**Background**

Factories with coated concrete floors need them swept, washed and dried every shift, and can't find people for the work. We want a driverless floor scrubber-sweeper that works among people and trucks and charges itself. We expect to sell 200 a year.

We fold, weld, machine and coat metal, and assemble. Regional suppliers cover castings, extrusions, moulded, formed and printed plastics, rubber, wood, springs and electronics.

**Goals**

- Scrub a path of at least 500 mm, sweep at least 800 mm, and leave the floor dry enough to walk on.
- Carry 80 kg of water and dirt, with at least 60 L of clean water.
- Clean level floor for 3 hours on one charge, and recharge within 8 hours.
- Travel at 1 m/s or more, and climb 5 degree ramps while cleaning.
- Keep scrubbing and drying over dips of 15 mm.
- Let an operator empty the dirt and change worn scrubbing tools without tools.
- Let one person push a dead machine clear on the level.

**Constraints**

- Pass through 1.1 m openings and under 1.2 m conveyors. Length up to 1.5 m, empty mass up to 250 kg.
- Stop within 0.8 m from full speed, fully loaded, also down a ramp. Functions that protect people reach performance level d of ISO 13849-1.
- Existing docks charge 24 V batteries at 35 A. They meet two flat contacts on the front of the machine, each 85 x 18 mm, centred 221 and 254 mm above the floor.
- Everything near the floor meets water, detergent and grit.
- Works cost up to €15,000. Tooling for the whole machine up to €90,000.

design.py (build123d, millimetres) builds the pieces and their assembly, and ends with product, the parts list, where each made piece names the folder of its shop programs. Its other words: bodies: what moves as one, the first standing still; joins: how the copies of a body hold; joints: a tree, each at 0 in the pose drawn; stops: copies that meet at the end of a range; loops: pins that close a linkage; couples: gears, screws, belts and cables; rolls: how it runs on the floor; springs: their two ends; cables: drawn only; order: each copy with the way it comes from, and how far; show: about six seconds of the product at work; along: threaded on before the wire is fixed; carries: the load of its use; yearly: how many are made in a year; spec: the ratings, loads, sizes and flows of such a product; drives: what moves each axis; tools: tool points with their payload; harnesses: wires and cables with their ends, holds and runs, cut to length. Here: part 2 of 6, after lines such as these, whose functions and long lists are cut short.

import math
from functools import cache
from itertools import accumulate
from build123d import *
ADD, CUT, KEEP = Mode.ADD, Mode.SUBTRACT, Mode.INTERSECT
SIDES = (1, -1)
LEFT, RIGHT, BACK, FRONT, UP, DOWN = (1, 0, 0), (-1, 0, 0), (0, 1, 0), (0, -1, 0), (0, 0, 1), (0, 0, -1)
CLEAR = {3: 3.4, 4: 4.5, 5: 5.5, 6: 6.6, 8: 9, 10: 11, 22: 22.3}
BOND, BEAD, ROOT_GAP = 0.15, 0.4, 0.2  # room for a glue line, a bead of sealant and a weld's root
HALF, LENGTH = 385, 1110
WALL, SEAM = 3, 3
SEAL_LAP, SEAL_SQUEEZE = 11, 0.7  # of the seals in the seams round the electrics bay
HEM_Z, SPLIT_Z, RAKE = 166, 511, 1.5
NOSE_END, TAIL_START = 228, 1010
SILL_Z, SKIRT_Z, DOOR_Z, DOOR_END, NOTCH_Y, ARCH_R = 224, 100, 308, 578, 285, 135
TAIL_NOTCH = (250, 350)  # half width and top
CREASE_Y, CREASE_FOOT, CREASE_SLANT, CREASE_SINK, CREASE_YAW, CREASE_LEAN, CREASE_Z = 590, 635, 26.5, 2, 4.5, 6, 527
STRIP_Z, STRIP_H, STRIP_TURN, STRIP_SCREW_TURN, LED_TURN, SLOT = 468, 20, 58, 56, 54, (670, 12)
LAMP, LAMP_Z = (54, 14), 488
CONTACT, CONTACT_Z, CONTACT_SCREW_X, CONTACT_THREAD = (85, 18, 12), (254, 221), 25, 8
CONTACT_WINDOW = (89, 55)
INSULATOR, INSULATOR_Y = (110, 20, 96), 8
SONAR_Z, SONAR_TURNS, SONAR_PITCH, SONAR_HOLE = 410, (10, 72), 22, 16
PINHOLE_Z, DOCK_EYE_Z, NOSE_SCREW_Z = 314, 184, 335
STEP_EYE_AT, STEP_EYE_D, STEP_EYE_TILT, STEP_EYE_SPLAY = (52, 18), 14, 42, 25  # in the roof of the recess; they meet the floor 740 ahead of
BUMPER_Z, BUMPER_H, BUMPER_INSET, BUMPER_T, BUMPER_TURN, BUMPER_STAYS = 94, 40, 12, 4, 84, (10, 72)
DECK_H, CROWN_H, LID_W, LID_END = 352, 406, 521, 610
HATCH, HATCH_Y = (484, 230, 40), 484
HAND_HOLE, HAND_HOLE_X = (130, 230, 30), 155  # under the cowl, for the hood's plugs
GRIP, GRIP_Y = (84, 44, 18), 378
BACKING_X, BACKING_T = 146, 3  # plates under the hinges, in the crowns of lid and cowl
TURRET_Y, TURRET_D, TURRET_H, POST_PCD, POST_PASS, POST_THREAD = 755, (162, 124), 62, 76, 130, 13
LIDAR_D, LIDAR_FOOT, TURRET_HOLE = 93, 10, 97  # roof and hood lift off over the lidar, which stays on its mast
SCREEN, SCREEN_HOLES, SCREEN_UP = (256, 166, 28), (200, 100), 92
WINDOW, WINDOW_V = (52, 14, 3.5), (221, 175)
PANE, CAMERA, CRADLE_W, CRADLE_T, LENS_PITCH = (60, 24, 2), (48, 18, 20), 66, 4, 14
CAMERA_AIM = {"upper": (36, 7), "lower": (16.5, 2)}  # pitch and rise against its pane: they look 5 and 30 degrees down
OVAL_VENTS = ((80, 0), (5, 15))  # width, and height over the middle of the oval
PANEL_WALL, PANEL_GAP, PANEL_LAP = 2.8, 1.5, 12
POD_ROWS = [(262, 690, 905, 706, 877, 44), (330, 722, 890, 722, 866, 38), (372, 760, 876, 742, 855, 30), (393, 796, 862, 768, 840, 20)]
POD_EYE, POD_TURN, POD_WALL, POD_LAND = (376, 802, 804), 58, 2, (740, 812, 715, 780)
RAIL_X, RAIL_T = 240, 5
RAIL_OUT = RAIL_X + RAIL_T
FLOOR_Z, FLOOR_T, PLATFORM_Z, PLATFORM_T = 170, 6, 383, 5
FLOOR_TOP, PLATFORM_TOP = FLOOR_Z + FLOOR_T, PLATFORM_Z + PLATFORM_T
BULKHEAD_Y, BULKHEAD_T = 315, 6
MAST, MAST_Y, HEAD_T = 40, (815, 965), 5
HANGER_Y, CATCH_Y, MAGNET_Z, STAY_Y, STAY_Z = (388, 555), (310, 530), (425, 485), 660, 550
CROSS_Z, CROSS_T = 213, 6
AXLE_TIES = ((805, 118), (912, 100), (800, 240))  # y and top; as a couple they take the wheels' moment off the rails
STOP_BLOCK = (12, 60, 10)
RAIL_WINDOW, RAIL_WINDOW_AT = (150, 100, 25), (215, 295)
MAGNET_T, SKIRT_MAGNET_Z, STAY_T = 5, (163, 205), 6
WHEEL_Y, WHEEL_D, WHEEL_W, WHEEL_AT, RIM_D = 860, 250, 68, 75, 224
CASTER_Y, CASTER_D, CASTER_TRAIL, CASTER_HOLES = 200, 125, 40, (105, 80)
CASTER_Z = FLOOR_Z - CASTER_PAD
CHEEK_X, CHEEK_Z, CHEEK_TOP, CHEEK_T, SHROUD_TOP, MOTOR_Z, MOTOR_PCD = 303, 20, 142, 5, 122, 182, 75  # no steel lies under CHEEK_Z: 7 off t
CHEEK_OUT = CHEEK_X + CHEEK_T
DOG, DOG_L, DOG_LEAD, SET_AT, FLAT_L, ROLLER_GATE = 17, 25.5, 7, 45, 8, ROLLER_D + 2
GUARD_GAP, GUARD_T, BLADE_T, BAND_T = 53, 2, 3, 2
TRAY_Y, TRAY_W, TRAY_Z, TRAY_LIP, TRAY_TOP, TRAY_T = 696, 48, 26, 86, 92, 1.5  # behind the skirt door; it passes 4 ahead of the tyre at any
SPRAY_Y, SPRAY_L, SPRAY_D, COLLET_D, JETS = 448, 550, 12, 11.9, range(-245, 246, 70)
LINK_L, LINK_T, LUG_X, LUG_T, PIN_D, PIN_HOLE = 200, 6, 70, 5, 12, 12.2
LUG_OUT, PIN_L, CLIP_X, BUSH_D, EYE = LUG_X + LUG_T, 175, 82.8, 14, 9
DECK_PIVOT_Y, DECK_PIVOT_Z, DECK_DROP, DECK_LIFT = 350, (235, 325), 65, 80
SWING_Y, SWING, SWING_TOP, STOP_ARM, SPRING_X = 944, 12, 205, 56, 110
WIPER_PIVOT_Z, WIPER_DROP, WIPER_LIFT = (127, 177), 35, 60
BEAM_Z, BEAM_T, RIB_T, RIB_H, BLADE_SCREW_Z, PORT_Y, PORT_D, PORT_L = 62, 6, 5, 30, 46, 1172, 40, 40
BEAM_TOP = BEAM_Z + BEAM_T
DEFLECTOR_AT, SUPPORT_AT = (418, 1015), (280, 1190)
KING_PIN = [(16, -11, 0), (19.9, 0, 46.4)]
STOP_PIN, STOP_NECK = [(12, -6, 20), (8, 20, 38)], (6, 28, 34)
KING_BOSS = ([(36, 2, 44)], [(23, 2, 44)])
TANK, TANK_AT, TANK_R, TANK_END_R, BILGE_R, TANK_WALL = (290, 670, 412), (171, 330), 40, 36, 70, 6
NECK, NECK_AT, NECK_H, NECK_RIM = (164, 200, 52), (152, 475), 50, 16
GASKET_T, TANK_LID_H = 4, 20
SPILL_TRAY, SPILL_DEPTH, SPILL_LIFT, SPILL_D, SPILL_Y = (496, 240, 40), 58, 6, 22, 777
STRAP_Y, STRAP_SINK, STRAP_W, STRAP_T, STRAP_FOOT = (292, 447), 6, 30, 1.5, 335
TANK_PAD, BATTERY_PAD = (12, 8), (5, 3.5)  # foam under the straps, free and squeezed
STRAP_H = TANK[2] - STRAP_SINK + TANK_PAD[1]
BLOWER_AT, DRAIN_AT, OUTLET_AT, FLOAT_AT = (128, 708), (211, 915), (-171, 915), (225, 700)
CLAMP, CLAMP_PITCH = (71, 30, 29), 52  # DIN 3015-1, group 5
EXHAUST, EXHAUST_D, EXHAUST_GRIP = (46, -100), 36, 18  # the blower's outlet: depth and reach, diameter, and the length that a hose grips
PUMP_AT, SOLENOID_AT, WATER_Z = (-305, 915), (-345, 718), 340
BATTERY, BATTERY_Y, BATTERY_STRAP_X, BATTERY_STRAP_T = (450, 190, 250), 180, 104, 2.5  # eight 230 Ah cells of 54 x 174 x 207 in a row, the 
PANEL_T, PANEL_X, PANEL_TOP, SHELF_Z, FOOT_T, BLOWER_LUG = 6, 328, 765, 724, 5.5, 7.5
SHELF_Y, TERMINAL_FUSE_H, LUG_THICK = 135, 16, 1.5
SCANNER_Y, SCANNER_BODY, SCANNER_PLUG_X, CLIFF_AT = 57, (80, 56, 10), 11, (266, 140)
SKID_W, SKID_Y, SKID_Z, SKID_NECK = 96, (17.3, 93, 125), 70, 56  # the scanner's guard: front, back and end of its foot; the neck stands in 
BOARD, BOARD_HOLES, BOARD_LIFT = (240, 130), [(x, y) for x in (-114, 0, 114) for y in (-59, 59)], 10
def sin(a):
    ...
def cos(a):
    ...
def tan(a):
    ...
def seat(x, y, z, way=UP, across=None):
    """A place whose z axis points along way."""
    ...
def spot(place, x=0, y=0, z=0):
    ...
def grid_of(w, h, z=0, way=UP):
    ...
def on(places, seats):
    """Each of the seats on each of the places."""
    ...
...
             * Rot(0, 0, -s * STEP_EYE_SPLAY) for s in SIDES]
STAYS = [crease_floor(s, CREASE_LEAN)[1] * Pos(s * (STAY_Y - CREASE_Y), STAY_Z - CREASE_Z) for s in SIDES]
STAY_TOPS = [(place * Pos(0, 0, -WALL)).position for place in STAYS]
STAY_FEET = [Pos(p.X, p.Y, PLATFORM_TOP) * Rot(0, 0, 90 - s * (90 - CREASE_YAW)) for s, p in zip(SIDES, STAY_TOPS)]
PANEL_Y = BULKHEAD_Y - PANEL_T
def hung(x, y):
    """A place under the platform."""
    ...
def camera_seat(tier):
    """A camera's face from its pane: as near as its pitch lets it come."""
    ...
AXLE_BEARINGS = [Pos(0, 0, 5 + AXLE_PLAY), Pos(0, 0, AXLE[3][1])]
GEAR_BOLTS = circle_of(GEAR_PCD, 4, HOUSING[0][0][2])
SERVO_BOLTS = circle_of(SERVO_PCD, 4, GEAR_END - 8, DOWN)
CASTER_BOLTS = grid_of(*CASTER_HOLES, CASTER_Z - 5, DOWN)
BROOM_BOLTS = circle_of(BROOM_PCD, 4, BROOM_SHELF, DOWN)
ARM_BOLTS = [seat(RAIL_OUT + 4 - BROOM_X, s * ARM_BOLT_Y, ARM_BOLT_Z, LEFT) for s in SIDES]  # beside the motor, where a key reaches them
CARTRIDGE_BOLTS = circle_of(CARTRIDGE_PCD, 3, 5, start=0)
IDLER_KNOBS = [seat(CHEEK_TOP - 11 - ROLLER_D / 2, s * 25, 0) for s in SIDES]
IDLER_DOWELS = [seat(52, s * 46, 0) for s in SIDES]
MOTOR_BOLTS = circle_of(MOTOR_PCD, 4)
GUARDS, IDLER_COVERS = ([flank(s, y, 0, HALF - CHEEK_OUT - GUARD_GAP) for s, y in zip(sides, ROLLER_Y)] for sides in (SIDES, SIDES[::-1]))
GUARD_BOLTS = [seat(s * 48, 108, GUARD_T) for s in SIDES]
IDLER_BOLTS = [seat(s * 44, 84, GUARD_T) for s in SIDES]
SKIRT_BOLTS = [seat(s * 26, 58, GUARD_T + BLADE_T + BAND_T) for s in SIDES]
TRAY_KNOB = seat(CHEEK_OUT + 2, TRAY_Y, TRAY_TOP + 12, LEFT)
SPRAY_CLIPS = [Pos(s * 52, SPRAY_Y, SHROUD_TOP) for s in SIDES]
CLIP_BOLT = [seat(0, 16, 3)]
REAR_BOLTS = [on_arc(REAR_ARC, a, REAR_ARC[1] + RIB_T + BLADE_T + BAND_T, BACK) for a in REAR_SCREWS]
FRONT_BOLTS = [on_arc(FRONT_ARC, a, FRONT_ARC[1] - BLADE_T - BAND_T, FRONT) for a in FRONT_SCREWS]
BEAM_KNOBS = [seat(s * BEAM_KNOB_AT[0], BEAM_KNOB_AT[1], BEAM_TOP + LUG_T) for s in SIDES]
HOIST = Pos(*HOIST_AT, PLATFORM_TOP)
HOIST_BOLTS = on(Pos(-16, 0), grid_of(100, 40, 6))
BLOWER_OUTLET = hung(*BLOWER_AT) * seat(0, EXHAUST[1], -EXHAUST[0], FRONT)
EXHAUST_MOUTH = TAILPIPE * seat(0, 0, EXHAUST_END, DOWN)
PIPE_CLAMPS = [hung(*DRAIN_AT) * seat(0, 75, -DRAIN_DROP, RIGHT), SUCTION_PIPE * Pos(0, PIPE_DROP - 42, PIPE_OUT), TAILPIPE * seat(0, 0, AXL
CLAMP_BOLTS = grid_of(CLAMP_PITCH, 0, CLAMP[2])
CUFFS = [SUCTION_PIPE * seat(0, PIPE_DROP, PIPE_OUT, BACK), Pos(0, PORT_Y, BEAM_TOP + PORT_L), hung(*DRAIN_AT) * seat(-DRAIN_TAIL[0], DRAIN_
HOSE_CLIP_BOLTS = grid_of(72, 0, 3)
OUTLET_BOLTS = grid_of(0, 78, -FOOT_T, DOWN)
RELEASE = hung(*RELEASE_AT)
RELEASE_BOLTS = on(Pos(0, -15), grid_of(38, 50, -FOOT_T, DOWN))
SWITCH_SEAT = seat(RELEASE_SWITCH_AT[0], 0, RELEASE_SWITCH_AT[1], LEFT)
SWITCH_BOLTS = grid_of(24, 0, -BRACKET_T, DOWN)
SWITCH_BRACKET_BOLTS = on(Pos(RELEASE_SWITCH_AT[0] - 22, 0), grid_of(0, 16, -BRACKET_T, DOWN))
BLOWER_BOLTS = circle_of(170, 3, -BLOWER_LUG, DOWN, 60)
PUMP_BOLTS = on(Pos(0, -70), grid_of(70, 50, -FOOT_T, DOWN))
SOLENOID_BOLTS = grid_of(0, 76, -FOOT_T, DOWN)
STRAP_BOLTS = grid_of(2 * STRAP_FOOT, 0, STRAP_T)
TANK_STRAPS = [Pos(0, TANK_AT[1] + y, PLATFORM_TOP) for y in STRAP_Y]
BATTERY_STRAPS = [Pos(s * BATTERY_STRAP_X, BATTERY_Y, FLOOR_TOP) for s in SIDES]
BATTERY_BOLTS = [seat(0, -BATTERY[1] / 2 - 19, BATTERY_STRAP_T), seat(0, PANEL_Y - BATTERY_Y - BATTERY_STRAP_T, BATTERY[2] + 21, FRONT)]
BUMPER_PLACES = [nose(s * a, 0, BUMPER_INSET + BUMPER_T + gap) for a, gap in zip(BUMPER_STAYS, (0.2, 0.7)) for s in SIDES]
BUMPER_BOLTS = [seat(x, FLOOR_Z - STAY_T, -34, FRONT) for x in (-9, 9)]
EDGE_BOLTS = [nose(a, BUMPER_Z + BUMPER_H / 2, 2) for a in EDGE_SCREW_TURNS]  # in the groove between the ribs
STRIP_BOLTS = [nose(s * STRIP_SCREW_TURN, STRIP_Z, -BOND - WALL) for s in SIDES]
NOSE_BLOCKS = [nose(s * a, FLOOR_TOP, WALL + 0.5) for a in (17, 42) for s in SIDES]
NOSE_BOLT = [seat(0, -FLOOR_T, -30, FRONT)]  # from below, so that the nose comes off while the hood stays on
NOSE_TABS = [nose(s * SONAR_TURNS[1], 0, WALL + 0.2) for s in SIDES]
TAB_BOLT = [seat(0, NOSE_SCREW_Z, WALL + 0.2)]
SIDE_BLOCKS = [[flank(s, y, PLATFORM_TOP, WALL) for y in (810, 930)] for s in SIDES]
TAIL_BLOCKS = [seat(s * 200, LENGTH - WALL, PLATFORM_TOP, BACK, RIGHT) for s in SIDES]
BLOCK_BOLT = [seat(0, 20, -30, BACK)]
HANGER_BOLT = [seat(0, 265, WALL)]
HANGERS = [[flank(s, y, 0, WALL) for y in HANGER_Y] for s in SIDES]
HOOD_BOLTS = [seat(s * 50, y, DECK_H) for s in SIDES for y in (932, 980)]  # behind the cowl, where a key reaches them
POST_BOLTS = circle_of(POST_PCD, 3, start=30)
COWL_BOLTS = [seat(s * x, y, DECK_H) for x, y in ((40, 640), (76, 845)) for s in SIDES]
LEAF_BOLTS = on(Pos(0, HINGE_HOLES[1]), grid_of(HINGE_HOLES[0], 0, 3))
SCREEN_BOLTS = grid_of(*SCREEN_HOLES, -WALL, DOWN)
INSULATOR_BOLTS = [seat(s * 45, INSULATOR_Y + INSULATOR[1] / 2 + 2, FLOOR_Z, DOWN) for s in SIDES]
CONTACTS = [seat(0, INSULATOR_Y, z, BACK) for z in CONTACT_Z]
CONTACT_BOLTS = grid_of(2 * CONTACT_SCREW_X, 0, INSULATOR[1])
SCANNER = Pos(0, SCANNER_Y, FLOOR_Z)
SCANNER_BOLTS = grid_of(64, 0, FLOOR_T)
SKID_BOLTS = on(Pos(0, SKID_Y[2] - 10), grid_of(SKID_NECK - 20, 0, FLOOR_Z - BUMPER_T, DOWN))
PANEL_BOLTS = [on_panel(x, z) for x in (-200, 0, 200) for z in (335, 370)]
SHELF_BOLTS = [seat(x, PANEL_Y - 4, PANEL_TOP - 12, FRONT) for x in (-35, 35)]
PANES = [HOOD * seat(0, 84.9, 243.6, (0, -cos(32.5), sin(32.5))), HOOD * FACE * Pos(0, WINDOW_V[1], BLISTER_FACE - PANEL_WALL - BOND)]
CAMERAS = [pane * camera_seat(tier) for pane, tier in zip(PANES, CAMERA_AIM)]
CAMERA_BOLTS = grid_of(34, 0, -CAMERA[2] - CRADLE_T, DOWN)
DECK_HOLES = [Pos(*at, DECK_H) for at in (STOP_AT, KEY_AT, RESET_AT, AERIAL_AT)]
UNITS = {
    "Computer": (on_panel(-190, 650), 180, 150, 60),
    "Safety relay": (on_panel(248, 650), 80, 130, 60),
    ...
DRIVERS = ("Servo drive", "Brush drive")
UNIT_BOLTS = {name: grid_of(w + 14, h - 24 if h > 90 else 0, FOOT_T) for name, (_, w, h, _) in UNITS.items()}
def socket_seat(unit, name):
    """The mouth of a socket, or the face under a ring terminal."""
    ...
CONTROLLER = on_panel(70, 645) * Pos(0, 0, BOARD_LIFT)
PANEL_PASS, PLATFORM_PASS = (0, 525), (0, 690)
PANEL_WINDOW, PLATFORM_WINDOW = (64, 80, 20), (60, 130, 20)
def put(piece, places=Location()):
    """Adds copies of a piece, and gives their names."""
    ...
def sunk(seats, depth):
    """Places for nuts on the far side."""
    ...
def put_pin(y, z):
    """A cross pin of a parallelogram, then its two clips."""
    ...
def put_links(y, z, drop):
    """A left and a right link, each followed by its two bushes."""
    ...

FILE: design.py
cross_ribs = put("Cross rib", [*(hung(0, y) for y in MAST_Y), Pos(0, BATTERY_Y + BATTERY[1] / 2 + 2.5, FLOOR_TOP + 30)])  # the third stops the battery
lift_lugs = put("Lift lug", [Pos(LUG_X, 0), Pos(-LUG_OUT, 0)])
hangers = put("Skirt hanger", HANGERS[0] + HANGERS[1])
nose_tabs = put("Nose tab", NOSE_TABS)
catches = [put("Door catch", [flank(s, y, 0, WALL + MAGNET_T) for y in CATCH_Y]) for s in SIDES]
stays = put("Hood stay", STAY_FEET)
axle_ties = put("Cross rib", [Pos(0, y, z) for y, z in AXLE_TIES])
put("Caster pad", Pos(0, CASTER_Y))
battery_stops = put("Stop block", [Pos(s * (BATTERY[0] / 2 + 7), BATTERY_Y, FLOOR_TOP) for s in SIDES])
tank_stops = put("Stop block", [Pos(s * 53, TANK_AT[1] + 85, PLATFORM_TOP) for s in SIDES])
put("Pipe stay")
put("Platform trim", hung(*PLATFORM_PASS))
put("Hose trim", hung(0, SPILL_Y))
rail_trims = put("Rail trim", [seat(s * RAIL_X, *RAIL_WINDOW_AT, (s, 0, 0), BACK) for s in SIDES])
put("Mast head", HEAD)
put("King boss", KING)

# Traction
traction = [{
    **{piece: put(piece, a)[0] for piece in ("Servo stator", "Servo rotor", "Servo brake", "Servo encoder", "Gearbox", "Gearbox input", "Gearbox output",
                                             "Axle housing", "Axle", "Seal sleeve", "Wheel", "Tyre")},
    "inner": put("Axle bearing inner", on(a, AXLE_BEARINGS)),
    "outer": put("Axle bearing outer", on(a, AXLE_BEARINGS)),
    "seal": put("Lip seal", a * Pos(0, 0, 62)),
    "keys": put("Gearbox key", a) + put("Wheel key", a),
    "washer": put("End washer", a * Pos(0, 0, 117)),
    "end screw": put("End screw", a * Pos(0, 0, 122)),
    "servo screws": put("Screw M5x16", on(a, SERVO_BOLTS)),
    "screws": put("Screw M8x30", on(a, GEAR_BOLTS)),
} for a in AXLES]
caster = put("Caster plate", Pos(0, CASTER_Y)) + put("Caster fork", Pos(0, CASTER_Y)) + put("Caster wheel", seat(0, CASTER_Y + CASTER_TRAIL, CASTER_D / 2, LEFT))
caster_screws = put("Screw M8x16", on(Pos(0, CASTER_Y), CASTER_BOLTS))
release = put("Release base", RELEASE) + put("Release lever", RELEASE)
release_screws = put("Screw M4x10", on(RELEASE, RELEASE_BOLTS)) + put("Screw M4x8", on(RELEASE, SWITCH_BRACKET_BOLTS))
put("Switch bracket", RELEASE)
put("Release switch", RELEASE * SWITCH_SEAT)
switch_screws = put("Screw M4x10", on(RELEASE * SWITCH_SEAT, SWITCH_BOLTS))

# Side brooms
brooms = [{
    **{piece: put(piece, b)[0] for piece in ("Broom arm", "Broom motor", "Broom shaft", "Side broom")},
    "arm washers": put("Washer M6", on(b, ARM_BOLTS)),
    "arm screws": put("Screw M6x12", on(on(b, ARM_BOLTS), [Pos(0, 0, 1.6)])),
    "screws": put("Screw M5x12", on(b, BROOM_BOLTS)),
    "hub screw": put("Thumb screw", b * seat(0, 0, 56, DOWN)),
} for b in BROOMS]

# Scrub deck
cartridges = [{
    "housing": put("Bearing cartridge", end)[0],
    "stub": put(stub, end)[0],
    "seal": put("Roller seal", end * Pos(0, 0, -5.5)),
    "inner": put("Roller bearing inner", [end, end * Pos(0, 0, 9)]),
    "outer": put("Roller bearing outer", [end, end * Pos(0, 0, 9)]),
    "screws": put("Screw M5x10", on(end, CARTRIDGE_BOLTS)),
} for ends, stub in ((DRIVEN_ENDS, "Drive stub"), (IDLE_ENDS, "Idler stub")) for end in ends]
rollers = [{
    "brush": put("Roller brush", end * Pos(0, 0, -CHEEK_OUT))[0],
    "pulley": put("Roller pulley", end) + put("Set screw M5x8", end * seat(14.5, 0, SET_AT, LEFT)),
    "clip": put("E-clip 12", idle * Pos(0, 0, 18.05)),
    "plate": put("Idler plate", idle),
    "dowels": put("Idler dowel", sunk(on(idle, IDLER_DOWELS), 0)),
    "knobs": put("Thumb screw", on(idle, IDLER_KNOBS)),
    "belt": put("Belt", end),
    "motor": put("Roller motor", motor) + put("Roller armature", motor),
    "pinion": put("Motor pulley", motor) + put("Set screw M5x8", motor * seat(14, 0, SET_AT, LEFT)),
    "screws": put("Screw M6x16", on(motor, MOTOR_BOLTS)),
} for end, idle, motor in zip(DRIVEN_ENDS, IDLE_ENDS, MOTORS)]
guards, idler_covers = ([{
    "plates": put(plate, g) + put("Deck skirt", g * Pos(0, 0, GUARD_T)) + put("Skirt band", g * Pos(0, 0, GUARD_T + BLADE_T)),
    "band screws": put("Button screw M5x16", on(g, SKIRT_BOLTS)),
    "nuts": put("Lock nut M5", sunk(on(g, SKIRT_BOLTS), GUARD_T + BLADE_T + BAND_T)),
    "spacers": put(spacer, sunk(on(g, bolts), GUARD_T)),
    "screws": put(screw, on(g, bolts)),
} for g in places] for places, bolts, plate, spacer, screw in ((GUARDS, GUARD_BOLTS, "Belt guard", "Guard spacer", "Screw M5x60"),
                                                               (IDLER_COVERS, IDLER_BOLTS, "Idler cover", "Idler spacer", "Screw M5x55")))
belt_cases = put("Belt case", GUARDS)
deck_lugs = put("Deck lug", [Pos(LUG_X, 0), Pos(-LUG_OUT, 0)])
runners = put("Tray runner", [Pos(0, TRAY_Y) * Rot(0, 0, a) for a in (180, 0)])
tray_knob = put("Tray knob", TRAY_KNOB)
SPRAY = seat(0, SPRAY_Y, SHROUD_TOP + SPRAY_D / 2 + 3, LEFT)
spray = put("Spray bar", SPRAY) + put("Spray cap", SPRAY) + put("Spray elbow", SPRAY)
spray_clips = put("Pipe clip", SPRAY_CLIPS)
clip_screws = put("Button screw M4x12", on(SPRAY_CLIPS, CLIP_BOLT))
clip_nuts = put("Lock nut M4", sunk(on(SPRAY_CLIPS, CLIP_BOLT), 5))
deck_pivots = [put_pin(DECK_PIVOT_Y, z) for z in DECK_PIVOT_Z]
deck_pins = [put_pin(DECK_PIN_Y, z) for z in DECK_PIN_Z]
deck_links = [put_links(DECK_PIVOT_Y, z, DECK_DROP) for z in DECK_PIVOT_Z]
ram = put("Deck actuator", RAM_SEAT) + put("Deck actuator rod", RAM_SEAT)
ram_bushes = [put("Link bush", on(RAM_SEAT, [seat(s * EYE, 0, z, (-s, 0, 0)) for s in SIDES])) for z in (0, RAM.length)]
ram_spacers = [put("Pin spacer", [seat(s * 10.2, y, z, (s, 0, 0)) for s in SIDES]) for y, z in ((DECK_PIVOT_Y, DECK_PIVOT_Z[1]), (DECK_PIN_Y, DECK_PIN_Z[0]))]

# Squeegee
put("King pin", KING)
king_bushes = put("King bush", [KING * Pos(0, 0, 2), KING * seat(0, 0, 44, DOWN)])
king_cap = put("End washer", KING * Pos(0, 0, KING_PIN[1][2])) + put("End screw", KING * Pos(0, 0, KING_PIN[1][2] + 5))
put("Stop pin", Pos(0, SPRING_Y, SWING_TOP - LUG_T))
spring_pins = put("Spring pin", [Pos(s * SPRING_X, SPRING_Y, CROSS_Z) for s in SIDES])
springs = put("Centring spring", [seat(s * 4, SPRING_Y, SPRING_Z, (s, 0, 0)) for s in SIDES])
wiper_pivots = [put_pin(SWING_Y, z) for z in WIPER_PIVOT_Z]
wiper_pins = [put_pin(WIPER_PIN_Y, z) for z in WIPER_PIN_Z]
wiper_links = [put_links(SWING_Y, z, WIPER_DROP) for z in WIPER_PIVOT_Z]
put("Suction port", Pos(0, PORT_Y, BEAM_TOP))
support_arms = put("Support arm", [Pos(SUPPORT_AT[0], 0), Pos(-SUPPORT_AT[0] - BEAM_T, 0)])
guides = [{
    "roller": put(piece, place)[0],
    "bush": put("Roller bush", place),
    "washer": put("Washer M8", place * Pos(0, 0, 30.5)),
    "screw": put("Button screw M8x50", place * Pos(0, 0, 32.1)),
    "nut": put("Lock nut M8", sunk(place, BEAM_T)),
} for piece, places in (("Deflector roller", DEFLECTORS), ("Support wheel", SUPPORTS)) for place in places]
rear_screws, front_screws = put("Button screw M5x10", REAR_BOLTS), put("Button screw M5x10", FRONT_BOLTS)
beam_knobs = put("Thumb screw", BEAM_KNOBS)
hoist = put("Squeegee actuator", HOIST) + put("Squeegee actuator rod", HOIST)
hoist_screws = put("Screw M5x12", on(HOIST, HOIST_BOLTS))

# Water and air
tanks = put("Recovery tank", TANKS[0]) + put("Clean tank", TANKS[1])
put("Basket", MOUTHS[0])
lid_gaskets, tank_lids = put("Lid gasket", MOUTHS), put("Tank lid", on(MOUTHS, [Pos(0, 0, GASKET_T + WALL)]))
put("Spill tray", SPILL)
put("Spill outlet", SPILL)
neck_seals = put("Neck trim", on(SPILL, grid_of(2 * NECK_AT[0], 0, -WALL))[::-1])
FLOOR_PORTS = [seat(*at, PLATFORM_TOP, DOWN) for at in (BLOWER_AT, DRAIN_AT, OUTLET_AT)]
tank_seals = put("Tank seal", FLOOR_PORTS[0]) + put("Drain seal", FLOOR_PORTS[1]) + put("Tank seal", [FLOOR_PORTS[2], TANKS[0] * INLET])
put("Standpipe", hung(*BLOWER_AT) * Pos(0, 0, -28))
shut_off = put("Float cage", INTAKE) + put("Float ball", BALL)
put("Suction pipe", SUCTION_PIPE)
floats, float_seals = put("Float switch", FLOATS[0]) + put("Low level switch", FLOATS[1]), put("Float grommet", FLOATS)
put("Drain valve", hung(*DRAIN_AT))
put("Outlet valve", hung(*OUTLET_AT))
outlet_screws = put("Screw M5x10", on(hung(*OUTLET_AT), OUTLET_BOLTS))
pipe_clamps = [{
    "halves": put("Clamp half", [place, place * Rot(180, 0, 0)]),
    "screws": put("Screw M6x70", on(place, CLAMP_BOLTS)),
    "nuts": put("Lock nut M6", sunk(on(place, CLAMP_BOLTS), 2 * CLAMP[2] + RAIL_T)),
} for place in PIPE_CLAMPS]
cuffs = put("Hose cuff", CUFFS)
blower = put("Blower", hung(*BLOWER_AT)) + put("Blower rotor", hung(*BLOWER_AT))
put("Exhaust hose")
put("Hose band", BLOWER_OUTLET * Pos(0, 0, -EXHAUST_GRIP / 2))
put("Silencer", EXHAUST_MOUTH)
put("Pump", hung(*PUMP_AT))
put("Solenoid valve", hung(*SOLENOID_AT))
blower_screws = put("Screw M4x12", on(hung(*BLOWER_AT), BLOWER_BOLTS))
pump_screws = put("Screw M4x10", on(hung(*PUMP_AT), PUMP_BOLTS) + on(hung(*SOLENOID_AT), SOLENOID_BOLTS))
tank_straps = put("Tank strap", TANK_STRAPS)
tank_pads = [put("Tank pad", on(strap, grid_of(2 * TANK_AT[0], 0, STRAP_H))) for strap in TANK_STRAPS]
strap_screws = put("Button screw M5x8", on(TANK_STRAPS, STRAP_BOLTS))
COUPLERS = [TANK_STRAPS[1] * Pos(s * 130, 0, STRAP_H + STRAP_T) * Rot(0, 0, 45 - 45 * s) for s in SIDES]  # under the hand holes, for side camera and screen
couplers = put("USB coupler", COUPLERS)

# Battery, electrics and sensors
put("Battery", Pos(0, BATTERY_Y, FLOOR_TOP))
battery_straps = put("Battery strap", BATTERY_STRAPS)
battery_pads = put("Battery pad", on(BATTERY_STRAPS, [seat(0, 0, BATTERY[2] + BATTERY_PAD[1], UP, BACK)]))
battery_screws = put("Screw M5x10", on(BATTERY_STRAPS, BATTERY_BOLTS))
units = {name: put(name, place) + put("Screw M4x10" if name in DRIVERS else "Screw M4x12", on(place, UNIT_BOLTS[name])) for name, (place, *_) in UNITS.items()}
put("Panel trim", seat(PANEL_PASS[0], PANEL_Y, PANEL_PASS[1], BACK))
BRANCHES = {name: UNITS["Contactor"][0] * socket_seat("Contactor", name) for name in ("brush", "servo")}
branch_fuses = [put(f"{name.title()} fuse", place) for name, place in BRANCHES.items()]
put("Controller board", CONTROLLER)
standoffs = put("Standoff", on(CONTROLLER, [Pos(*at, -BOARD_LIFT - PANEL_T) for at in BOARD_HOLES]))
board_screws = put("Screw M3x8", on(CONTROLLER, [Pos(*at, 1.6) for at in BOARD_HOLES]))
panel_screws = put("Screw M6x12", PANEL_BOLTS)
shelf_screws = put("Screw M4x10", SHELF_BOLTS)
cameras = put("Depth camera", CAMERAS)
cradles = [put(f"{tier.title()} cradle", c)[0] for tier, c in zip(CAMERA_AIM, CAMERAS)]
camera_screws = [put("Screw M3x8", on(c, CAMERA_BOLTS)) for c in CAMERAS]
put("Floor scanner", SCANNER)
scanner_screws = put("Button screw M4x12", on(SCANNER, SCANNER_BOLTS))
CLIFFS = [seat(s * CLIFF_AT[0], CLIFF_AT[1], FLOOR_Z, DOWN) for s in SIDES]
cliffs, cliff_nuts = put("Drop sensor", CLIFFS), put("Panel nut", sunk(CLIFFS, FLOOR_T))
contacts = put("Charging contact", CONTACTS)
contact_screws = put("Screw M5x25", on(CONTACTS, CONTACT_BOLTS[1:]))
contact_studs = put("Contact stud", on(CONTACTS, [CONTACT_BOLTS[0] * Pos(0, 0, 13.5)]))  # the charging current passes metal to metal, not through the block's clamp
contact_nuts = put("Contact nut", on(CONTACTS, CONTACT_BOLTS[:1]))
LUG_SEATS = on(CONTACTS, [CONTACT_BOLTS[0] * Pos(0, 0, 4.7)])  # each lug is clamped between two nuts
lug_washers, lug_nuts = put("Washer M5", on(LUG_SEATS, [Pos(0, 0, LUG_THICK)])), put("Lock nut M5", on(LUG_SEATS, [Pos(0, 0, LUG_THICK + 1)]))
insulator_screws = put("Screw M5x16", INSULATOR_BOLTS)
POSTS = on(HEAD * Pos(0, TURRET_Y), POST_BOLTS)
posts, post_screws = put("Lidar post", POSTS), put("Button screw M5x16", sunk(POSTS, HEAD_T))
LIDAR = TURRET * Pos(0, 0, TURRET_H)
lidar = put("Lidar", LIDAR) + put("Lidar window", LIDAR)
lidar_studs = put("Set screw M5x16", on(LIDAR * Pos(0, 0, 8 - LIDAR_FOOT), POST_BOLTS))

# Bumper and covers
bumper_stays = put("Bumper stay", BUMPER_PLACES)
bumper_screws = put("Screw M5x12", on(BUMPER_PLACES, BUMPER_BOLTS))
skid_washers, skid_screws = put("Washer M5", SKID_BOLTS), put("Screw M5x10", on(SKID_BOLTS, [Pos(0, 0, 1)]))
edge_screws = put("Cover screw", EDGE_BOLTS)
strip_screws, strip_nuts = put("Button screw M4x12", STRIP_BOLTS), put("Lock nut M4", sunk(STRIP_BOLTS, BOND + 2 * WALL + 0.03))
blocks = [put("Nose block", NOSE_BLOCKS)] + [put("Cover block", places) for places in (*SIDE_BLOCKS, TAIL_BLOCKS)]
block_screws = [put("Screw M5x25", on(NOSE_BLOCKS, NOSE_BOLT))] + [put("Screw M5x25", on(places, BLOCK_BOLT)) for places in (*SIDE_BLOCKS, TAIL_BLOCKS)]
nose_screws = put("Button screw M5x10", on(NOSE_TABS, TAB_BOLT))
step_eyes = put("Step sensor", STEP_EYES)
sonars, sleeves = put("Sonar pair", SONARS), put("Sonar sleeve", SONAR_HEADS)
tail_sonars, tail_sleeves = put("Sonar pair", TAIL_SONARS), put("Sonar sleeve", TAIL_SONAR_HEADS)
put("Spot lamp", nose(0, LAMP_Z))
put("Dock receiver", nose(0, DOCK_EYE_Z))
doors = put("Side door", [Pos(HALF - WALL, 0), Pos(-HALF, 0)])
door_seals = put("Door seal", [Pos(HALF - 2 * WALL - 0.3 + SEAL_SQUEEZE, 0), Pos(WALL - HALF - SEAL_SQUEEZE, 0)])
magnets = [put("Magnet", [flank(s, y, z, WALL + MAGNET_T) for y in CATCH_Y for z in MAGNET_Z]) for s in SIDES]
skirts = put("Skirt door", [Pos(HALF - WALL, 0), Pos(-HALF, 0)])
skirt_magnets = [put("Magnet", [flank(s, y, z, WALL + MAGNET_T) for y in HANGER_Y for z in SKIRT_MAGNET_Z]) for s in SIDES]
packers = [put("Cover packer", sunk(on(places, HANGER_BOLT), WALL)) for places in HANGERS]
side_screws = [put("Cover screw", on(places, HANGER_BOLT)) for places in HANGERS]
put("Teardrop panel", HOOD * FACE)
panes = put("Camera pane", PANES)
put("Side camera", POD_SEAT)
put("Touchscreen", HOOD * SCREEN_SEAT)
screen_screws = put("Screw M4x8", on(HOOD * SCREEN_SEAT, SCREEN_BOLTS))
controls = [put(piece, HOOD * place)[0] for piece, place in zip(("Stop button", "Key switch", "Reset button", "Aerial"), DECK_HOLES)]
control_nuts = put("Panel nut", sunk(on(HOOD, DECK_HOLES), WALL))
hood_screws, hood_knobs = put("Button screw M5x8", on(HOOD, HOOD_BOLTS)), put("Thumb screw", STAYS)
put("Turret", TURRET)
put("Turret trim", TURRET * Pos(0, 0, TURRET_H - WALL))
cowl_posts = put("Cowl post", on(HOOD, COWL_BOLTS))
CROWN_BOLTS = on(Pos(0, 0, CROWN_H - DECK_H), COWL_BOLTS)
cowl_screws = [put("Button screw M5x10", on(HOOD, sunk(COWL_BOLTS, WALL))), put("Button screw M5x16", on(HOOD, CROWN_BOLTS))]
put("Hose clip", HOOD * HOSE_CLIP)
put("Drain nozzle", NOZZLE)
hose_clip_screws, hose_clip_nuts = put("Button screw M4x12", on(HOOD * HOSE_CLIP, HOSE_CLIP_BOLTS)), put("Lock nut M4", sunk(on(HOOD * HOSE_CLIP, HOSE_CLIP_BOLTS), 3 + WALL))
fixed_leaves, lid_leaves = put("Hinge leaf", on(HOOD, HINGES)), put("Hinge flap", on(HOOD, HINGES))
HINGE_BOLTS = [on(on(HOOD, HINGES), on(Rot(0, 0, a), LEAF_BOLTS)) for a in (0, 180)]
hinge_screws = [put("Button screw M4x16", seats) for seats in HINGE_BOLTS]
hinge_nuts = [put("Lock nut M4", sunk(seats, 3 + WALL + BACKING_T)) for seats in HINGE_BOLTS]


# ---------------------------------------------------------------- covers

HOOD_CUTS = [centred(*HATCH, (0, HATCH_Y)), disc(POST_PASS, (0, TURRET_Y)), *(centred(*HAND_HOLE, (s * HAND_HOLE_X, TURRET_Y)) for s in SIDES)]
FINGER_SLOT = centred(62, 26, 11, (0, GRIP_Y))  # in the floor of the grip, so that fingers hook under the lid
POD_HOLE = seat(340, 825, 270, (cos(28), 0, sin(28)), BACK)
NOSE_CUTS = [centred(*SLOT, 4, (0, STRIP_Z)), centred(LAMP[0] + 0.6, LAMP[1] + 0.6, 3.3, (0, LAMP_Z)), centred(*CONTACT_WINDOW, 3.3, (0, sum(CONTACT_Z) / 2))]
TAIL_CUT = oblong(-TAIL_NOTCH[0], TAIL_NOTCH[0], HEM_Z - 50, TAIL_NOTCH[1], 40)
SCREEN_GRID = [SCREEN_SEAT * Pos(x * SCREEN_HOLES[0] / 4, y * SCREEN_HOLES[1] / 2) for x in (-2, -1, 1, 2) for y in (-1, 0, 1)]  # screws and vents
UNDER_HOOD = HOOD * Pos(0, 0, -SEAM)


def split_z(y):
    """Height of the base's upper edge."""
    return SPLIT_Z - SEAM + y * tan(RAKE)


def side_outline():
    """The side cover from the side: round the door, its finger notch and the wheel arch."""
    front, rear, jamb, sill = NOSE_END + SEAM, TAIL_START - SEAM, DOOR_END + SEAM, DOOR_Z - SEAM
    face = outline([(front, SILL_Z), (WHEEL_Y, SILL_Z), (WHEEL_Y, HEM_Z), (rear, HEM_Z), (rear, split_z(rear)), (jamb, split_z(jamb)), (jamb, sill, 8),
                    (NOTCH_Y + 30, sill), (NOTCH_Y, sill - 18, 8), (NOTCH_Y - 30, sill), (front, sill)])
    return face.cut(disc(2 * ARCH_R, (WHEEL_Y, WHEEL_D / 2))).face()


def make_hood():
    with BuildPart() as hood:
        add(hood_body())
        add(hood_body(WALL, 15), mode=CUT)
        for face in HOOD_CUTS:
            pad(face, DECK_H - 2 * WALL, DECK_H + 1, mode=CUT)
        pad(teardrop(), -200, 10, mode=CUT, at=FACE)
        drill(DECK_HOLES, CLEAR[22], 2 * WALL)  # IEC 60947-5-1 panel holes
        drill(HOOD_BOLTS + COWL_BOLTS, CLEAR[5], 2 * WALL)
        drill(on(HOOD.inverse(), STAYS), CLEAR[6], 2 * WALL, 1)
        drill(SCREEN_GRID + on(HOSE_CLIP, HOSE_CLIP_BOLTS), CLEAR[4], 2 * WALL, 1)
        drill([SCREEN_SEAT, POD_HOLE], 24, 20, 10)
    return hood.part

def make_lid():
    with BuildPart() as lid:
        add(roof_body())
        add(roof_body(WALL, 8), mode=CUT)
        pad(centred(LID_W, 1000), 0, LID_END - SEAM / 2, "y", KEEP)
        pad(FINGER_SLOT, DECK_H, CROWN_H, mode=CUT)
        drill(on(HOOD.inverse(), HINGE_BOLTS[1]), CLEAR[4], 10)
    return lid.part


def make_cowl():
    with BuildPart() as cowl:
        add(roof_body())
        add(roof_body(WALL, 8), mode=CUT)
        pad(centred(LID_W, 1000), LID_END + SEAM / 2, LENGTH, "y", KEEP)
        pad(HOOD_CUTS[1], DECK_H, CROWN_H + 1, mode=CUT)
        drill(CROWN_BOLTS, CLEAR[5], 10)
        drill(on(HOOD.inverse(), HINGE_BOLTS[0]), CLEAR[4], 10)
    return cowl.part


def make_lid_plate():
    """Bonded over the lid's whole crown, it hands the hinges' moment to the dished sides; the nuts bear on it."""
    with BuildPart() as plate:
        pad(outline(both([(90, LID_END - 115, 30), (BACKING_X, LID_END - 55, 30), (BACKING_X, LID_END - SEAM, 5)])), BACKING_H, BACKING_H + BACKING_T)
        drill(on(HOOD.inverse(), HINGE_BOLTS[1]), CLEAR[4], 10)
    return plate.part


def make_cowl_plate():
    """It takes the hinges' nuts, and leads their moment into the four posts."""
    with BuildPart() as plate:
        pad(outline(both([(BACKING_X, LID_END + SEAM, 5), (BACKING_X, TURRET_Y + 35, 30), (88, TURRET_Y + 103, 15)])), BACKING_H, BACKING_H + BACKING_T)
        pad(HOOD_CUTS[1], DECK_H, CROWN_H, mode=CUT)
        drill(CROWN_BOLTS, CLEAR[5], 10)
        drill(on(HOOD.inverse(), HINGE_BOLTS[0]), CLEAR[4], 10)
    return plate.part


def make_turret():
    with BuildPart() as turret:
        add(turret_body())
        add(turret_body(WALL, 8), mode=CUT)
        add(behind(Pos(0, 0, BOND)), mode=CUT)
        drill([Pos(0, 0, TURRET_H)], TURRET_HOLE, WALL + 1)
    return turret.part


def panel_windows():
    """Two camera windows, the vent slot and the pinhole above it."""
    return [*(drafted(centred(*WINDOW, (0, v)), -100, 1) for v in WINDOW_V),
            *(drafted(centred(w, 4, 1.9, (0, OVAL_SEAT.position.Y + up)), OVAL_SEAT.position.Z, 1) for w, up in OVAL_VENTS)]


def make_teardrop_panel():
    with BuildPart() as panel:
        add(teardrop_body())
        add(drafted(teardrop(PANEL_LAP), -90, 1), mode=KEEP)
        add(teardrop_body(PANEL_WALL), mode=CUT)
        add(panel_windows(), mode=CUT)
    return panel.part


def make_camera_pane():
    with BuildPart() as pane:
        pad(centred(*PANE[:2], 8), -PANE[2], 0)
    return pane.part


def cradle(tier):
    """Holds a camera against its pane: a shelf with a back and two cheeks, whose slanted front is bonded to the pane."""
    w, h, depth = CAMERA
    with BuildPart() as part:
        pad(oblong(-CRADLE_W / 2, CRADLE_W / 2, -h / 2 - WALL, h / 2), -depth - CRADLE_T, h)
        add(behind(camera_seat(tier).inverse(), PANE[2]), mode=KEEP)
        pad(centred(w + 1, h + 1), -depth, h, mode=CUT)
        pad(oblong(-9, 9, -5, h, 3), -depth - CRADLE_T, -depth, mode=CUT)  # for the plug
        drill(CAMERA_BOLTS, CLEAR[3], CRADLE_T)
    return part.part


def make_upper_cradle():
    return cradle("upper")


def make_lower_cradle():
    return cradle("lower")


@cache
def pod_body(wall=0):
    rows = [(x - (wall if k else 2 * wall), *row) for k, (x, *row) in enumerate(POD_ROWS)]
    wires = [oblong(y0 + wall, y1 - wall, z0 + wall, z1 - wall, r - wall).outer_wire().moved(Pos(x, 0) * Plane.YZ.location) for x, y0, y1, z0, z1, r in rows]
    with BuildPart() as body:
        add(Solid.make_loft(wires))
        add(behind(POD_SEAT, wall), mode=KEEP)
        fillet([e for face in body.faces().filter_by(GeomType.PLANE).sort_by(Axis.X)[1:] for e in face.edges()], 5 - wall)
    return body.part


def pod_window():
    return Solid.extrude(centred(26, 46, 4).moved(Pos(1, 0) * POD_SEAT), Vector(RIGHT) * 3 * POD_WALL)


def pod_bed():
    """What lies under the pod: its rim stands on the crease's flat floor, and leaves room for a bead of glue elsewhere."""
    land = prism(oblong(*POD_LAND), HALF - 100, HALF, "x").cut(behind(crease_floor(1, CREASE_LEAN)[1]))
    return hood_body().moved(Pos(BEAD, 0, BEAD) * HOOD).cut(land)


def make_camera_pod():
    with BuildPart() as pod:
        add(pod_body())
        add(pod_body(POD_WALL), mode=CUT)
        add(pod_window(), mode=CUT)
        add(pod_bed(), mode=CUT)
    return pod.part


def make_nose_cover():
    with BuildPart() as cover:
        add(base_body())
        add(base_body(WALL, 20), mode=CUT)
        pad(centred(1000, 2000), -10, NOSE_END, "y", KEEP)
        add(behind(UNDER_HOOD), mode=KEEP)
        for face in NOSE_CUTS:
            pad(face, -10, NOSE_END, "y", CUT)
        drill(SONAR_HEADS, SONAR_HOLE, 2 * WALL, 1)
        drill([nose(0, PINHOLE_Z), nose(0, DOCK_EYE_Z)], 8, 2 * WALL, 1)
        drill(STEP_EYES, STEP_EYE_D, WALL + 1, 1)
        drill(on(NOSE_TABS, TAB_BOLT), CLEAR[5], 2 * WALL, 1)
        drill(STRIP_BOLTS, CLEAR[4], 3 * WALL)
    return cover.part


def make_tail_cover():
    with BuildPart() as cover:
        add(base_body())
        add(base_body(WALL, 20), mode=CUT)
        pad(centred(1000, 2000), TAIL_START, LENGTH + 10, "y", KEEP)
        add(behind(UNDER_HOOD), mode=KEEP)
        pad(TAIL_CUT, TAIL_START, LENGTH + 10, "y", CUT)
        drill(TAIL_SONAR_HEADS, SONAR_HOLE, 2 * WALL, 1)
    return cover.part


@cache
def make_left_cover():
    with BuildPart() as cover:
        add(base_body(0, 10))
        add(base_body(WALL, 20), mode=CUT)
        pad(side_outline(), HALF - 60, HALF + 10, "x", KEEP)
        drill(on(HANGERS[0], HANGER_BOLT), CLEAR[5], WALL)
    return cover.part


def make_right_cover():
    with BuildPart() as cover:
        mirror(make_left_cover(), Plane.YZ)
    return cover.part


def make_side_door():
    front = NOSE_END + SEAM
    with BuildPart() as door:
        pad(outline([(front, DOOR_Z, 2), (DOOR_END, DOOR_Z, 5), (DOOR_END, split_z(DOOR_END), 2), (front, split_z(front), 2)]), 0, WALL, "x")
    return door.part


def make_skirt_door():
    front, top = NOSE_END + SEAM, SILL_Z - SEAM
    with BuildPart() as door:
        pad(outline([(front, top, 2), (front, HEM_Z, 2), (front + 20, HEM_Z, 8), (front + 20, SKIRT_Z, 8), (WHEEL_Y, SKIRT_Z), (WHEEL_Y, top)]), 0, WALL, "x")
        pad(disc(2 * ARCH_R, (WHEEL_Y, WHEEL_D / 2)), 0, WALL, "x", CUT)
    return door.part


def make_cover_block():  # bonded inside the covers
    with BuildPart() as block:
        pad(oblong(-15, 15, 0, 20), -40, 0)
        drill(BLOCK_BOLT, CLEAR[5], 20)
    return block.part


def make_nose_block():  # bonded inside the nose
    with BuildPart() as block:
        pad(oblong(-15, 15, 0, 20), -40, 0)
        drill(BLOCK_BOLT, 5, 20)
    return block.part


def make_cover_packer():  # bonded inside the side covers
    with BuildPart() as packer:
        pad(centred(40, 40, 5), 0, MAGNET_T)
        drill([Pos(0, 0, MAGNET_T)], CLEAR[5], MAGNET_T)
    return packer.part


def make_light_diffuser():
    with BuildPart() as strip:
        round_nose(oblong(BOND, BOND + WALL, STRIP_Z - STRIP_H / 2, STRIP_Z + STRIP_H / 2), STRIP_TURN)
        fillet([e for e in strip.edges().filter_by(GeomType.LINE) if abs(e.length - WALL) < 0.01 and abs(e.center().X) > 300], 8)
        drill(STRIP_BOLTS, CLEAR[4], 2 * WALL, 1)
    return strip.part


def make_bumper_bar():
    with BuildPart() as bar:
        round_nose(oblong(-BUMPER_INSET - BUMPER_T, -BUMPER_INSET, BUMPER_Z, BUMPER_Z + BUMPER_H), BUMPER_TURN)
        drill(EDGE_BOLTS, 5, BUMPER_INSET + BUMPER_T)
    return bar.part


def make_bumper_web():  # floor of the scanner's slot
    top = BUMPER_Z + BUMPER_H - 5
    with BuildPart() as web:
        pad(plan(BUMPER_INSET + BUMPER_T + ROOT_GAP), top - 2, top)
        pad(oblong(-HALF, HALF, 0, NOSE_END + 6), top - 2, top, mode=KEEP)
        pad(centred(228, 400, 114, (0, CASTER_Y + 86)), top - 2, top, mode=CUT)
        for place in BUMPER_PLACES:
            pad(centred(48, 82, 4), top - 2, top, "y", CUT, place)
        drill([Pos(s * CLIFF_AT[0], CLIFF_AT[1], top) for s in SIDES], 30, 2)  # for the drop sensors
        drill(on(NOSE_BLOCKS, NOSE_BOLT), 14, 0, FLOOR_Z - BUMPER_Z)  # a key reaches the nose's screws through these
        pad(centred(SCANNER_BODY[0] + 6, 2 * SCANNER_BODY[1] + 6, 12, (0, SCANNER_Y + SCANNER_BODY[1] / 2)), top - 2, top, mode=CUT)
    return web.part


def make_scanner_guard():
    """A stirrup from the bumper, under the scanner, up to the floor plate: it takes what passes under the switch edge, and nowhere touches the scanner."""
    (front, back, foot), top = SKID_Y, FLOOR_Z - BUMPER_T
    with BuildPart() as guard:
        pad(folded([(front, BUMPER_Z + BUMPER_H - 7), (front, SKID_Z), (back, SKID_Z), (back, top), (foot, top)], BUMPER_T, BUMPER_T), -SKID_W / 2, SKID_W / 2, "x")
        for s in SIDES:
            pad(outline([(s * SKID_W / 2, BUMPER_Z + 2), (s * SKID_W / 2, FLOOR_TOP), (s * SKID_NECK / 2, FLOOR_TOP), (s * SKID_NECK / 2, BUMPER_Z + 26, 10)]), SCANNER_Y, foot, "y", CUT)
        drill(SKID_BOLTS, CLEAR[5], BUMPER_T)
    return guard.part


def make_bumper_stay():
    with BuildPart() as stay:
        pad(folded([(FLOOR_Z, -46), (FLOOR_Z, 0), (BUMPER_Z + 8, 0)], STAY_T, STAY_T), -18, 18, "x")
        drill(BUMPER_BOLTS, CLEAR[5], STAY_T)
    return stay.part


def make_charging_contact():
    with BuildPart() as contact:
        pad(centred(*CONTACT[:2]), -CONTACT[2], 0)
        chamfer(contact.faces().sort_by(Axis.Z)[0].edges(), 1)
        tap_blind(grid_of(2 * CONTACT_SCREW_X, 0), 5, CONTACT_THREAD)
    return contact.part


def make_contact_block():
    w, depth, h = INSULATOR
    with BuildPart() as block:
        pad(oblong(-w / 2, w / 2, FLOOR_TOP, FLOOR_TOP + h), INSULATOR_Y, INSULATOR_Y + depth, "y")
        drill(on(CONTACTS, CONTACT_BOLTS), CLEAR[5], depth)
        tap_blind(on(INSULATOR_BOLTS, [Pos(0, 0, -FLOOR_T)]), 5, 13)
    return block.part


# ---------------------------------------------------------------- chassis

def make_floor_plate():
    with BuildPart() as plate:
        pad(plan(7), FLOOR_Z, FLOOR_TOP)
        pad(outline(both([(HALF, 0), (HALF, 232), (RAIL_OUT, 232, 3), (RAIL_OUT, BULKHEAD_Y + 12, 3)])), FLOOR_Z, FLOOR_TOP, mode=KEEP)
        drill(on(Pos(0, CASTER_Y), CASTER_BOLTS), CLEAR[10], 25)
        drill(on(BATTERY_STRAPS, BATTERY_BOLTS[:1]), 5, 12)
        drill(on(BUMPER_PLACES, BUMPER_BOLTS) + SKID_BOLTS, 5, 30)
        drill(INSULATOR_BOLTS + on(NOSE_BLOCKS, NOSE_BOLT), CLEAR[5], FLOOR_T)
        drill(on(SCANNER, SCANNER_BOLTS), CLEAR[4], FLOOR_T)
        drill(CLIFFS, CLEAR[22], FLOOR_T)
        pad(centred(2 * SCANNER_PLUG_X + 22, 22, 11, (0, SCANNER_Y)), FLOOR_Z, FLOOR_TOP, mode=CUT)
    return plate.part


def make_rail():
    with BuildPart() as rail:
        pad(outline([(90, FLOOR_TOP), (340, FLOOR_TOP, 10), (410, 325, 20), (770, 325, 30), (795, 62, 30), (925, 62, 30), (950, 190, 20), (1030, 200, 10),
                     (1030, 300, 20), (1075, 355, 10), (1075, PLATFORM_Z), (140, PLATFORM_Z), (90, 300, 20)]), 0, RAIL_T, "x")
        pad(centred(*RAIL_WINDOW, RAIL_WINDOW_AT), 0, RAIL_T, "x", CUT)
        pad(oblong(820, 940, 245, 358, 12), 0, RAIL_T, "x", CUT)
        home = Pos(-RAIL_X, 0)
        drill([home * AXLES[0]], 52.2, RAIL_T)
        drill([seat(RAIL_T, DECK_PIVOT_Y, z, LEFT) for z in DECK_PIVOT_Z], PIN_D + 4, RAIL_T)  # the link pins go in through these
        drill(on(home * AXLES[0], GEAR_BOLTS), CLEAR[8], 20)
        drill(on(home * BROOMS[0], ARM_BOLTS), 6, 10)
        drill(on(home * PIPE_CLAMPS[0], CLAMP_BOLTS), CLEAR[6], 70)
    return rail.part


def make_bulkhead():
    """A closed wall between the wet bay and the battery and electrics."""
    with BuildPart() as plate:
        pad(oblong(-RAIL_X, RAIL_X, FLOOR_TOP, PLATFORM_Z), BULKHEAD_Y, BULKHEAD_Y + BULKHEAD_T, "y")
        drill(PANEL_BOLTS, 6, 15)
    return plate.part


def make_platform():
    with BuildPart() as plate:
        pad(plan(18), PLATFORM_Z, PLATFORM_TOP)
        pad(outline(both([(HALF, 0), (HALF, 130), (RAIL_X - 5, 130), (RAIL_X - 5, BULKHEAD_Y, 3)])), PLATFORM_Z, PLATFORM_TOP, mode=CUT)  # battery bay
        pad(oblong(50, 140, 1027, LENGTH + 20, 15), PLATFORM_Z, PLATFORM_TOP, mode=CUT)  # suction hose
        pad(centred(*PLATFORM_WINDOW, PLATFORM_PASS), PLATFORM_Z, PLATFORM_TOP, mode=CUT)
        drill(FLOOR_PORTS, 64, 1, PLATFORM_T)
        drill(on(SIDE_BLOCKS[0] + SIDE_BLOCKS[1] + TAIL_BLOCKS, BLOCK_BOLT), 5, 30)
        drill(on(TANK_STRAPS, STRAP_BOLTS) + on(HOIST, HOIST_BOLTS) + on(hung(*OUTLET_AT), OUTLET_BOLTS), 5, 15)
        drill(on(RELEASE, RELEASE_BOLTS + SWITCH_BRACKET_BOLTS), 4, 15)
        drill(on(hung(*PUMP_AT), PUMP_BOLTS) + on(hung(*SOLENOID_AT), SOLENOID_BOLTS) + on(hung(*BLOWER_AT), BLOWER_BOLTS), 4, 15)
        for name in DRIVERS:
            drill(on(UNITS[name][0], UNIT_BOLTS[name]), 4, 15)
        drill([HOIST], 34, PLATFORM_T)
        drill([Pos(0, SPILL_Y, PLATFORM_TOP)], SPILL_PASS[0], PLATFORM_T)
    return plate.part


def make_cross_rib():
    with BuildPart() as rib:
        pad(oblong(-RAIL_X, RAIL_X, -30, 0), -2.5, 2.5, "y")
        drill(on(Pos(0, *AXLE_TIES[2]).inverse() * PIPE_CLAMPS[2], CLAMP_BOLTS), CLEAR[6], 70)  # one of the ribs carries the exhaust hose's clamp
    return rib.part


def make_caster_pad():
    with BuildPart() as plate:
        pad(centred(145, 120, 12), CASTER_Z, FLOOR_Z)
        drill(CASTER_BOLTS, 8, 20)
    return plate.part


def make_stop_block():
    with BuildPart() as block:
        pad(centred(*STOP_BLOCK[:2]), 0, STOP_BLOCK[2])
    return block.part


def make_pipe_stay():
    x, y, z = spot(PIPE_CLAMPS[1], 0, 0, -CLAMP[2])
    with BuildPart() as stay:
        pad(outline([(x - 38, PLATFORM_TOP), (x + 38, PLATFORM_TOP), (x + 38, z + 18, 6), (x - 38, z + 18, 6)]), y - RAIL_T, y, "y")
        drill(on(PIPE_CLAMPS[1], CLAMP_BOLTS), CLEAR[6], 70)
    return stay.part


def make_cross_member():
    with BuildPart() as plate:
        pad(oblong(-RAIL_X, RAIL_X, SWING_Y - 32, SPRING_Y + 18), CROSS_Z, CROSS_Z + CROSS_T)
        pad(disc(KING_BOSS[0][0][0] + 0.2, (0, SWING_Y)), CROSS_Z, CROSS_Z + CROSS_T, mode=CUT)
        with BuildSketch(Plane.XY.offset(CROSS_Z)):
            SlotArc(Edge.make_circle(STOP_ARM, Plane((0, SWING_Y, 0)), 90.5 - SWING, 89.5 + SWING), STOP_PIN[0][0] + 1)  # its ends stop the swing
        extrude(amount=CROSS_T, mode=CUT)
        drill([Pos(s * SPRING_X, SPRING_Y, CROSS_Z + CROSS_T) for s in SIDES], 8, CROSS_T)
    return plate.part


def make_king_boss():
    with BuildPart() as boss:
        turned(*KING_BOSS)
    return boss.part


def mast(y):
    with BuildPart() as tube:
        pad(centred(MAST, MAST, 4, (0, y)), PLATFORM_TOP, SPLIT_Z + CROWN_H)
        pad(centred(MAST - 4, MAST - 4, 2, (0, y)), PLATFORM_TOP, SPLIT_Z + CROWN_H, mode=CUT)
        add(behind(HEAD, HEAD_T), mode=KEEP)
        drill([seat(0, y + MAST / 2, PLATFORM_TOP + 30, BACK)], 4, 3)  # vent
    return tube.part


def make_front_mast():
    return mast(MAST_Y[0])


def make_rear_mast():
    return mast(MAST_Y[1])


def make_mast_head():
    with BuildPart() as plate:
        pad(oblong(-65, 65, 668, 1004, 15), -HEAD_T, 0)
        drill(on(Pos(0, 0, -DECK_H), HOOD_BOLTS), 5, HEAD_T)
        drill(on(Pos(0, TURRET_Y), POST_BOLTS), CLEAR[5], HEAD_T)
        drill([Pos(0, TURRET_Y)], 50, HEAD_T)
    return plate.part


def pillar(length):
    with BuildPart() as post:
        turned([(10, 0, length)])
        tap_blind([seat(0, 0, length), seat(0, 0, 0, DOWN)], 5, POST_THREAD)
    return post.part


def make_lidar_post():
    return pillar(POST_L)


def make_cowl_post():
    return pillar(COWL_POST_L)


def make_lift_lug():
    back = BULKHEAD_Y + BULKHEAD_T
    with BuildPart() as lug:
        pad(outline([(back, 195), (DECK_PIVOT_Y + 20, 215, 15), (DECK_PIVOT_Y + 20, 345, 15), (back, 365)]), 0, LUG_T, "x")
        drill([seat(LUG_T, DECK_PIVOT_Y, z, LEFT) for z in DECK_PIVOT_Z], PIN_HOLE, LUG_T)
    return lug.part


def make_skirt_hanger():
    """Holds the side cover, and the skirt door by its magnets; it ends above the idler door."""
    with BuildPart() as hanger:
        pad(folded([(PLATFORM_Z, -55), (PLATFORM_Z, -MAGNET_T), (CHEEK_TOP + 8, -MAGNET_T)], 5, 5), -25, 25, "x")
        drill(HANGER_BOLT, 5, 15)
    return hanger.part


def make_nose_tab():
    with BuildPart() as tab:
        pad(folded([(PLATFORM_Z, -50), (PLATFORM_Z, 0), (NOSE_SCREW_Z - 12, 0)], 5, 5), -9, 9, "x")
        drill(TAB_BOLT, 5, 15)
    return tab.part


def make_door_catch():
    with BuildPart() as catch:
        pad(folded([(MAGNET_Z[1] + 15, 0), (PLATFORM_TOP, 0), (PLATFORM_TOP, -40)], 4, 4), -15, 15, "x")
    return catch.part


def make_hood_stay():
    h = STAY_TOPS[0].Z - PLATFORM_TOP
    with BuildPart() as stay:
        pad(folded([(-40, 0), (22 * tan(CREASE_LEAN), 0), (22 * tan(CREASE_LEAN), h - 22), (-15 * tan(CREASE_LEAN), h + 15)], STAY_T, STAY_T), -15, 15, "y")
        drill([seat(0, 0, h, (cos(CREASE_LEAN), 0, sin(CREASE_LEAN)), BACK)], 6, STAY_T + 1, 1)
    return stay.part
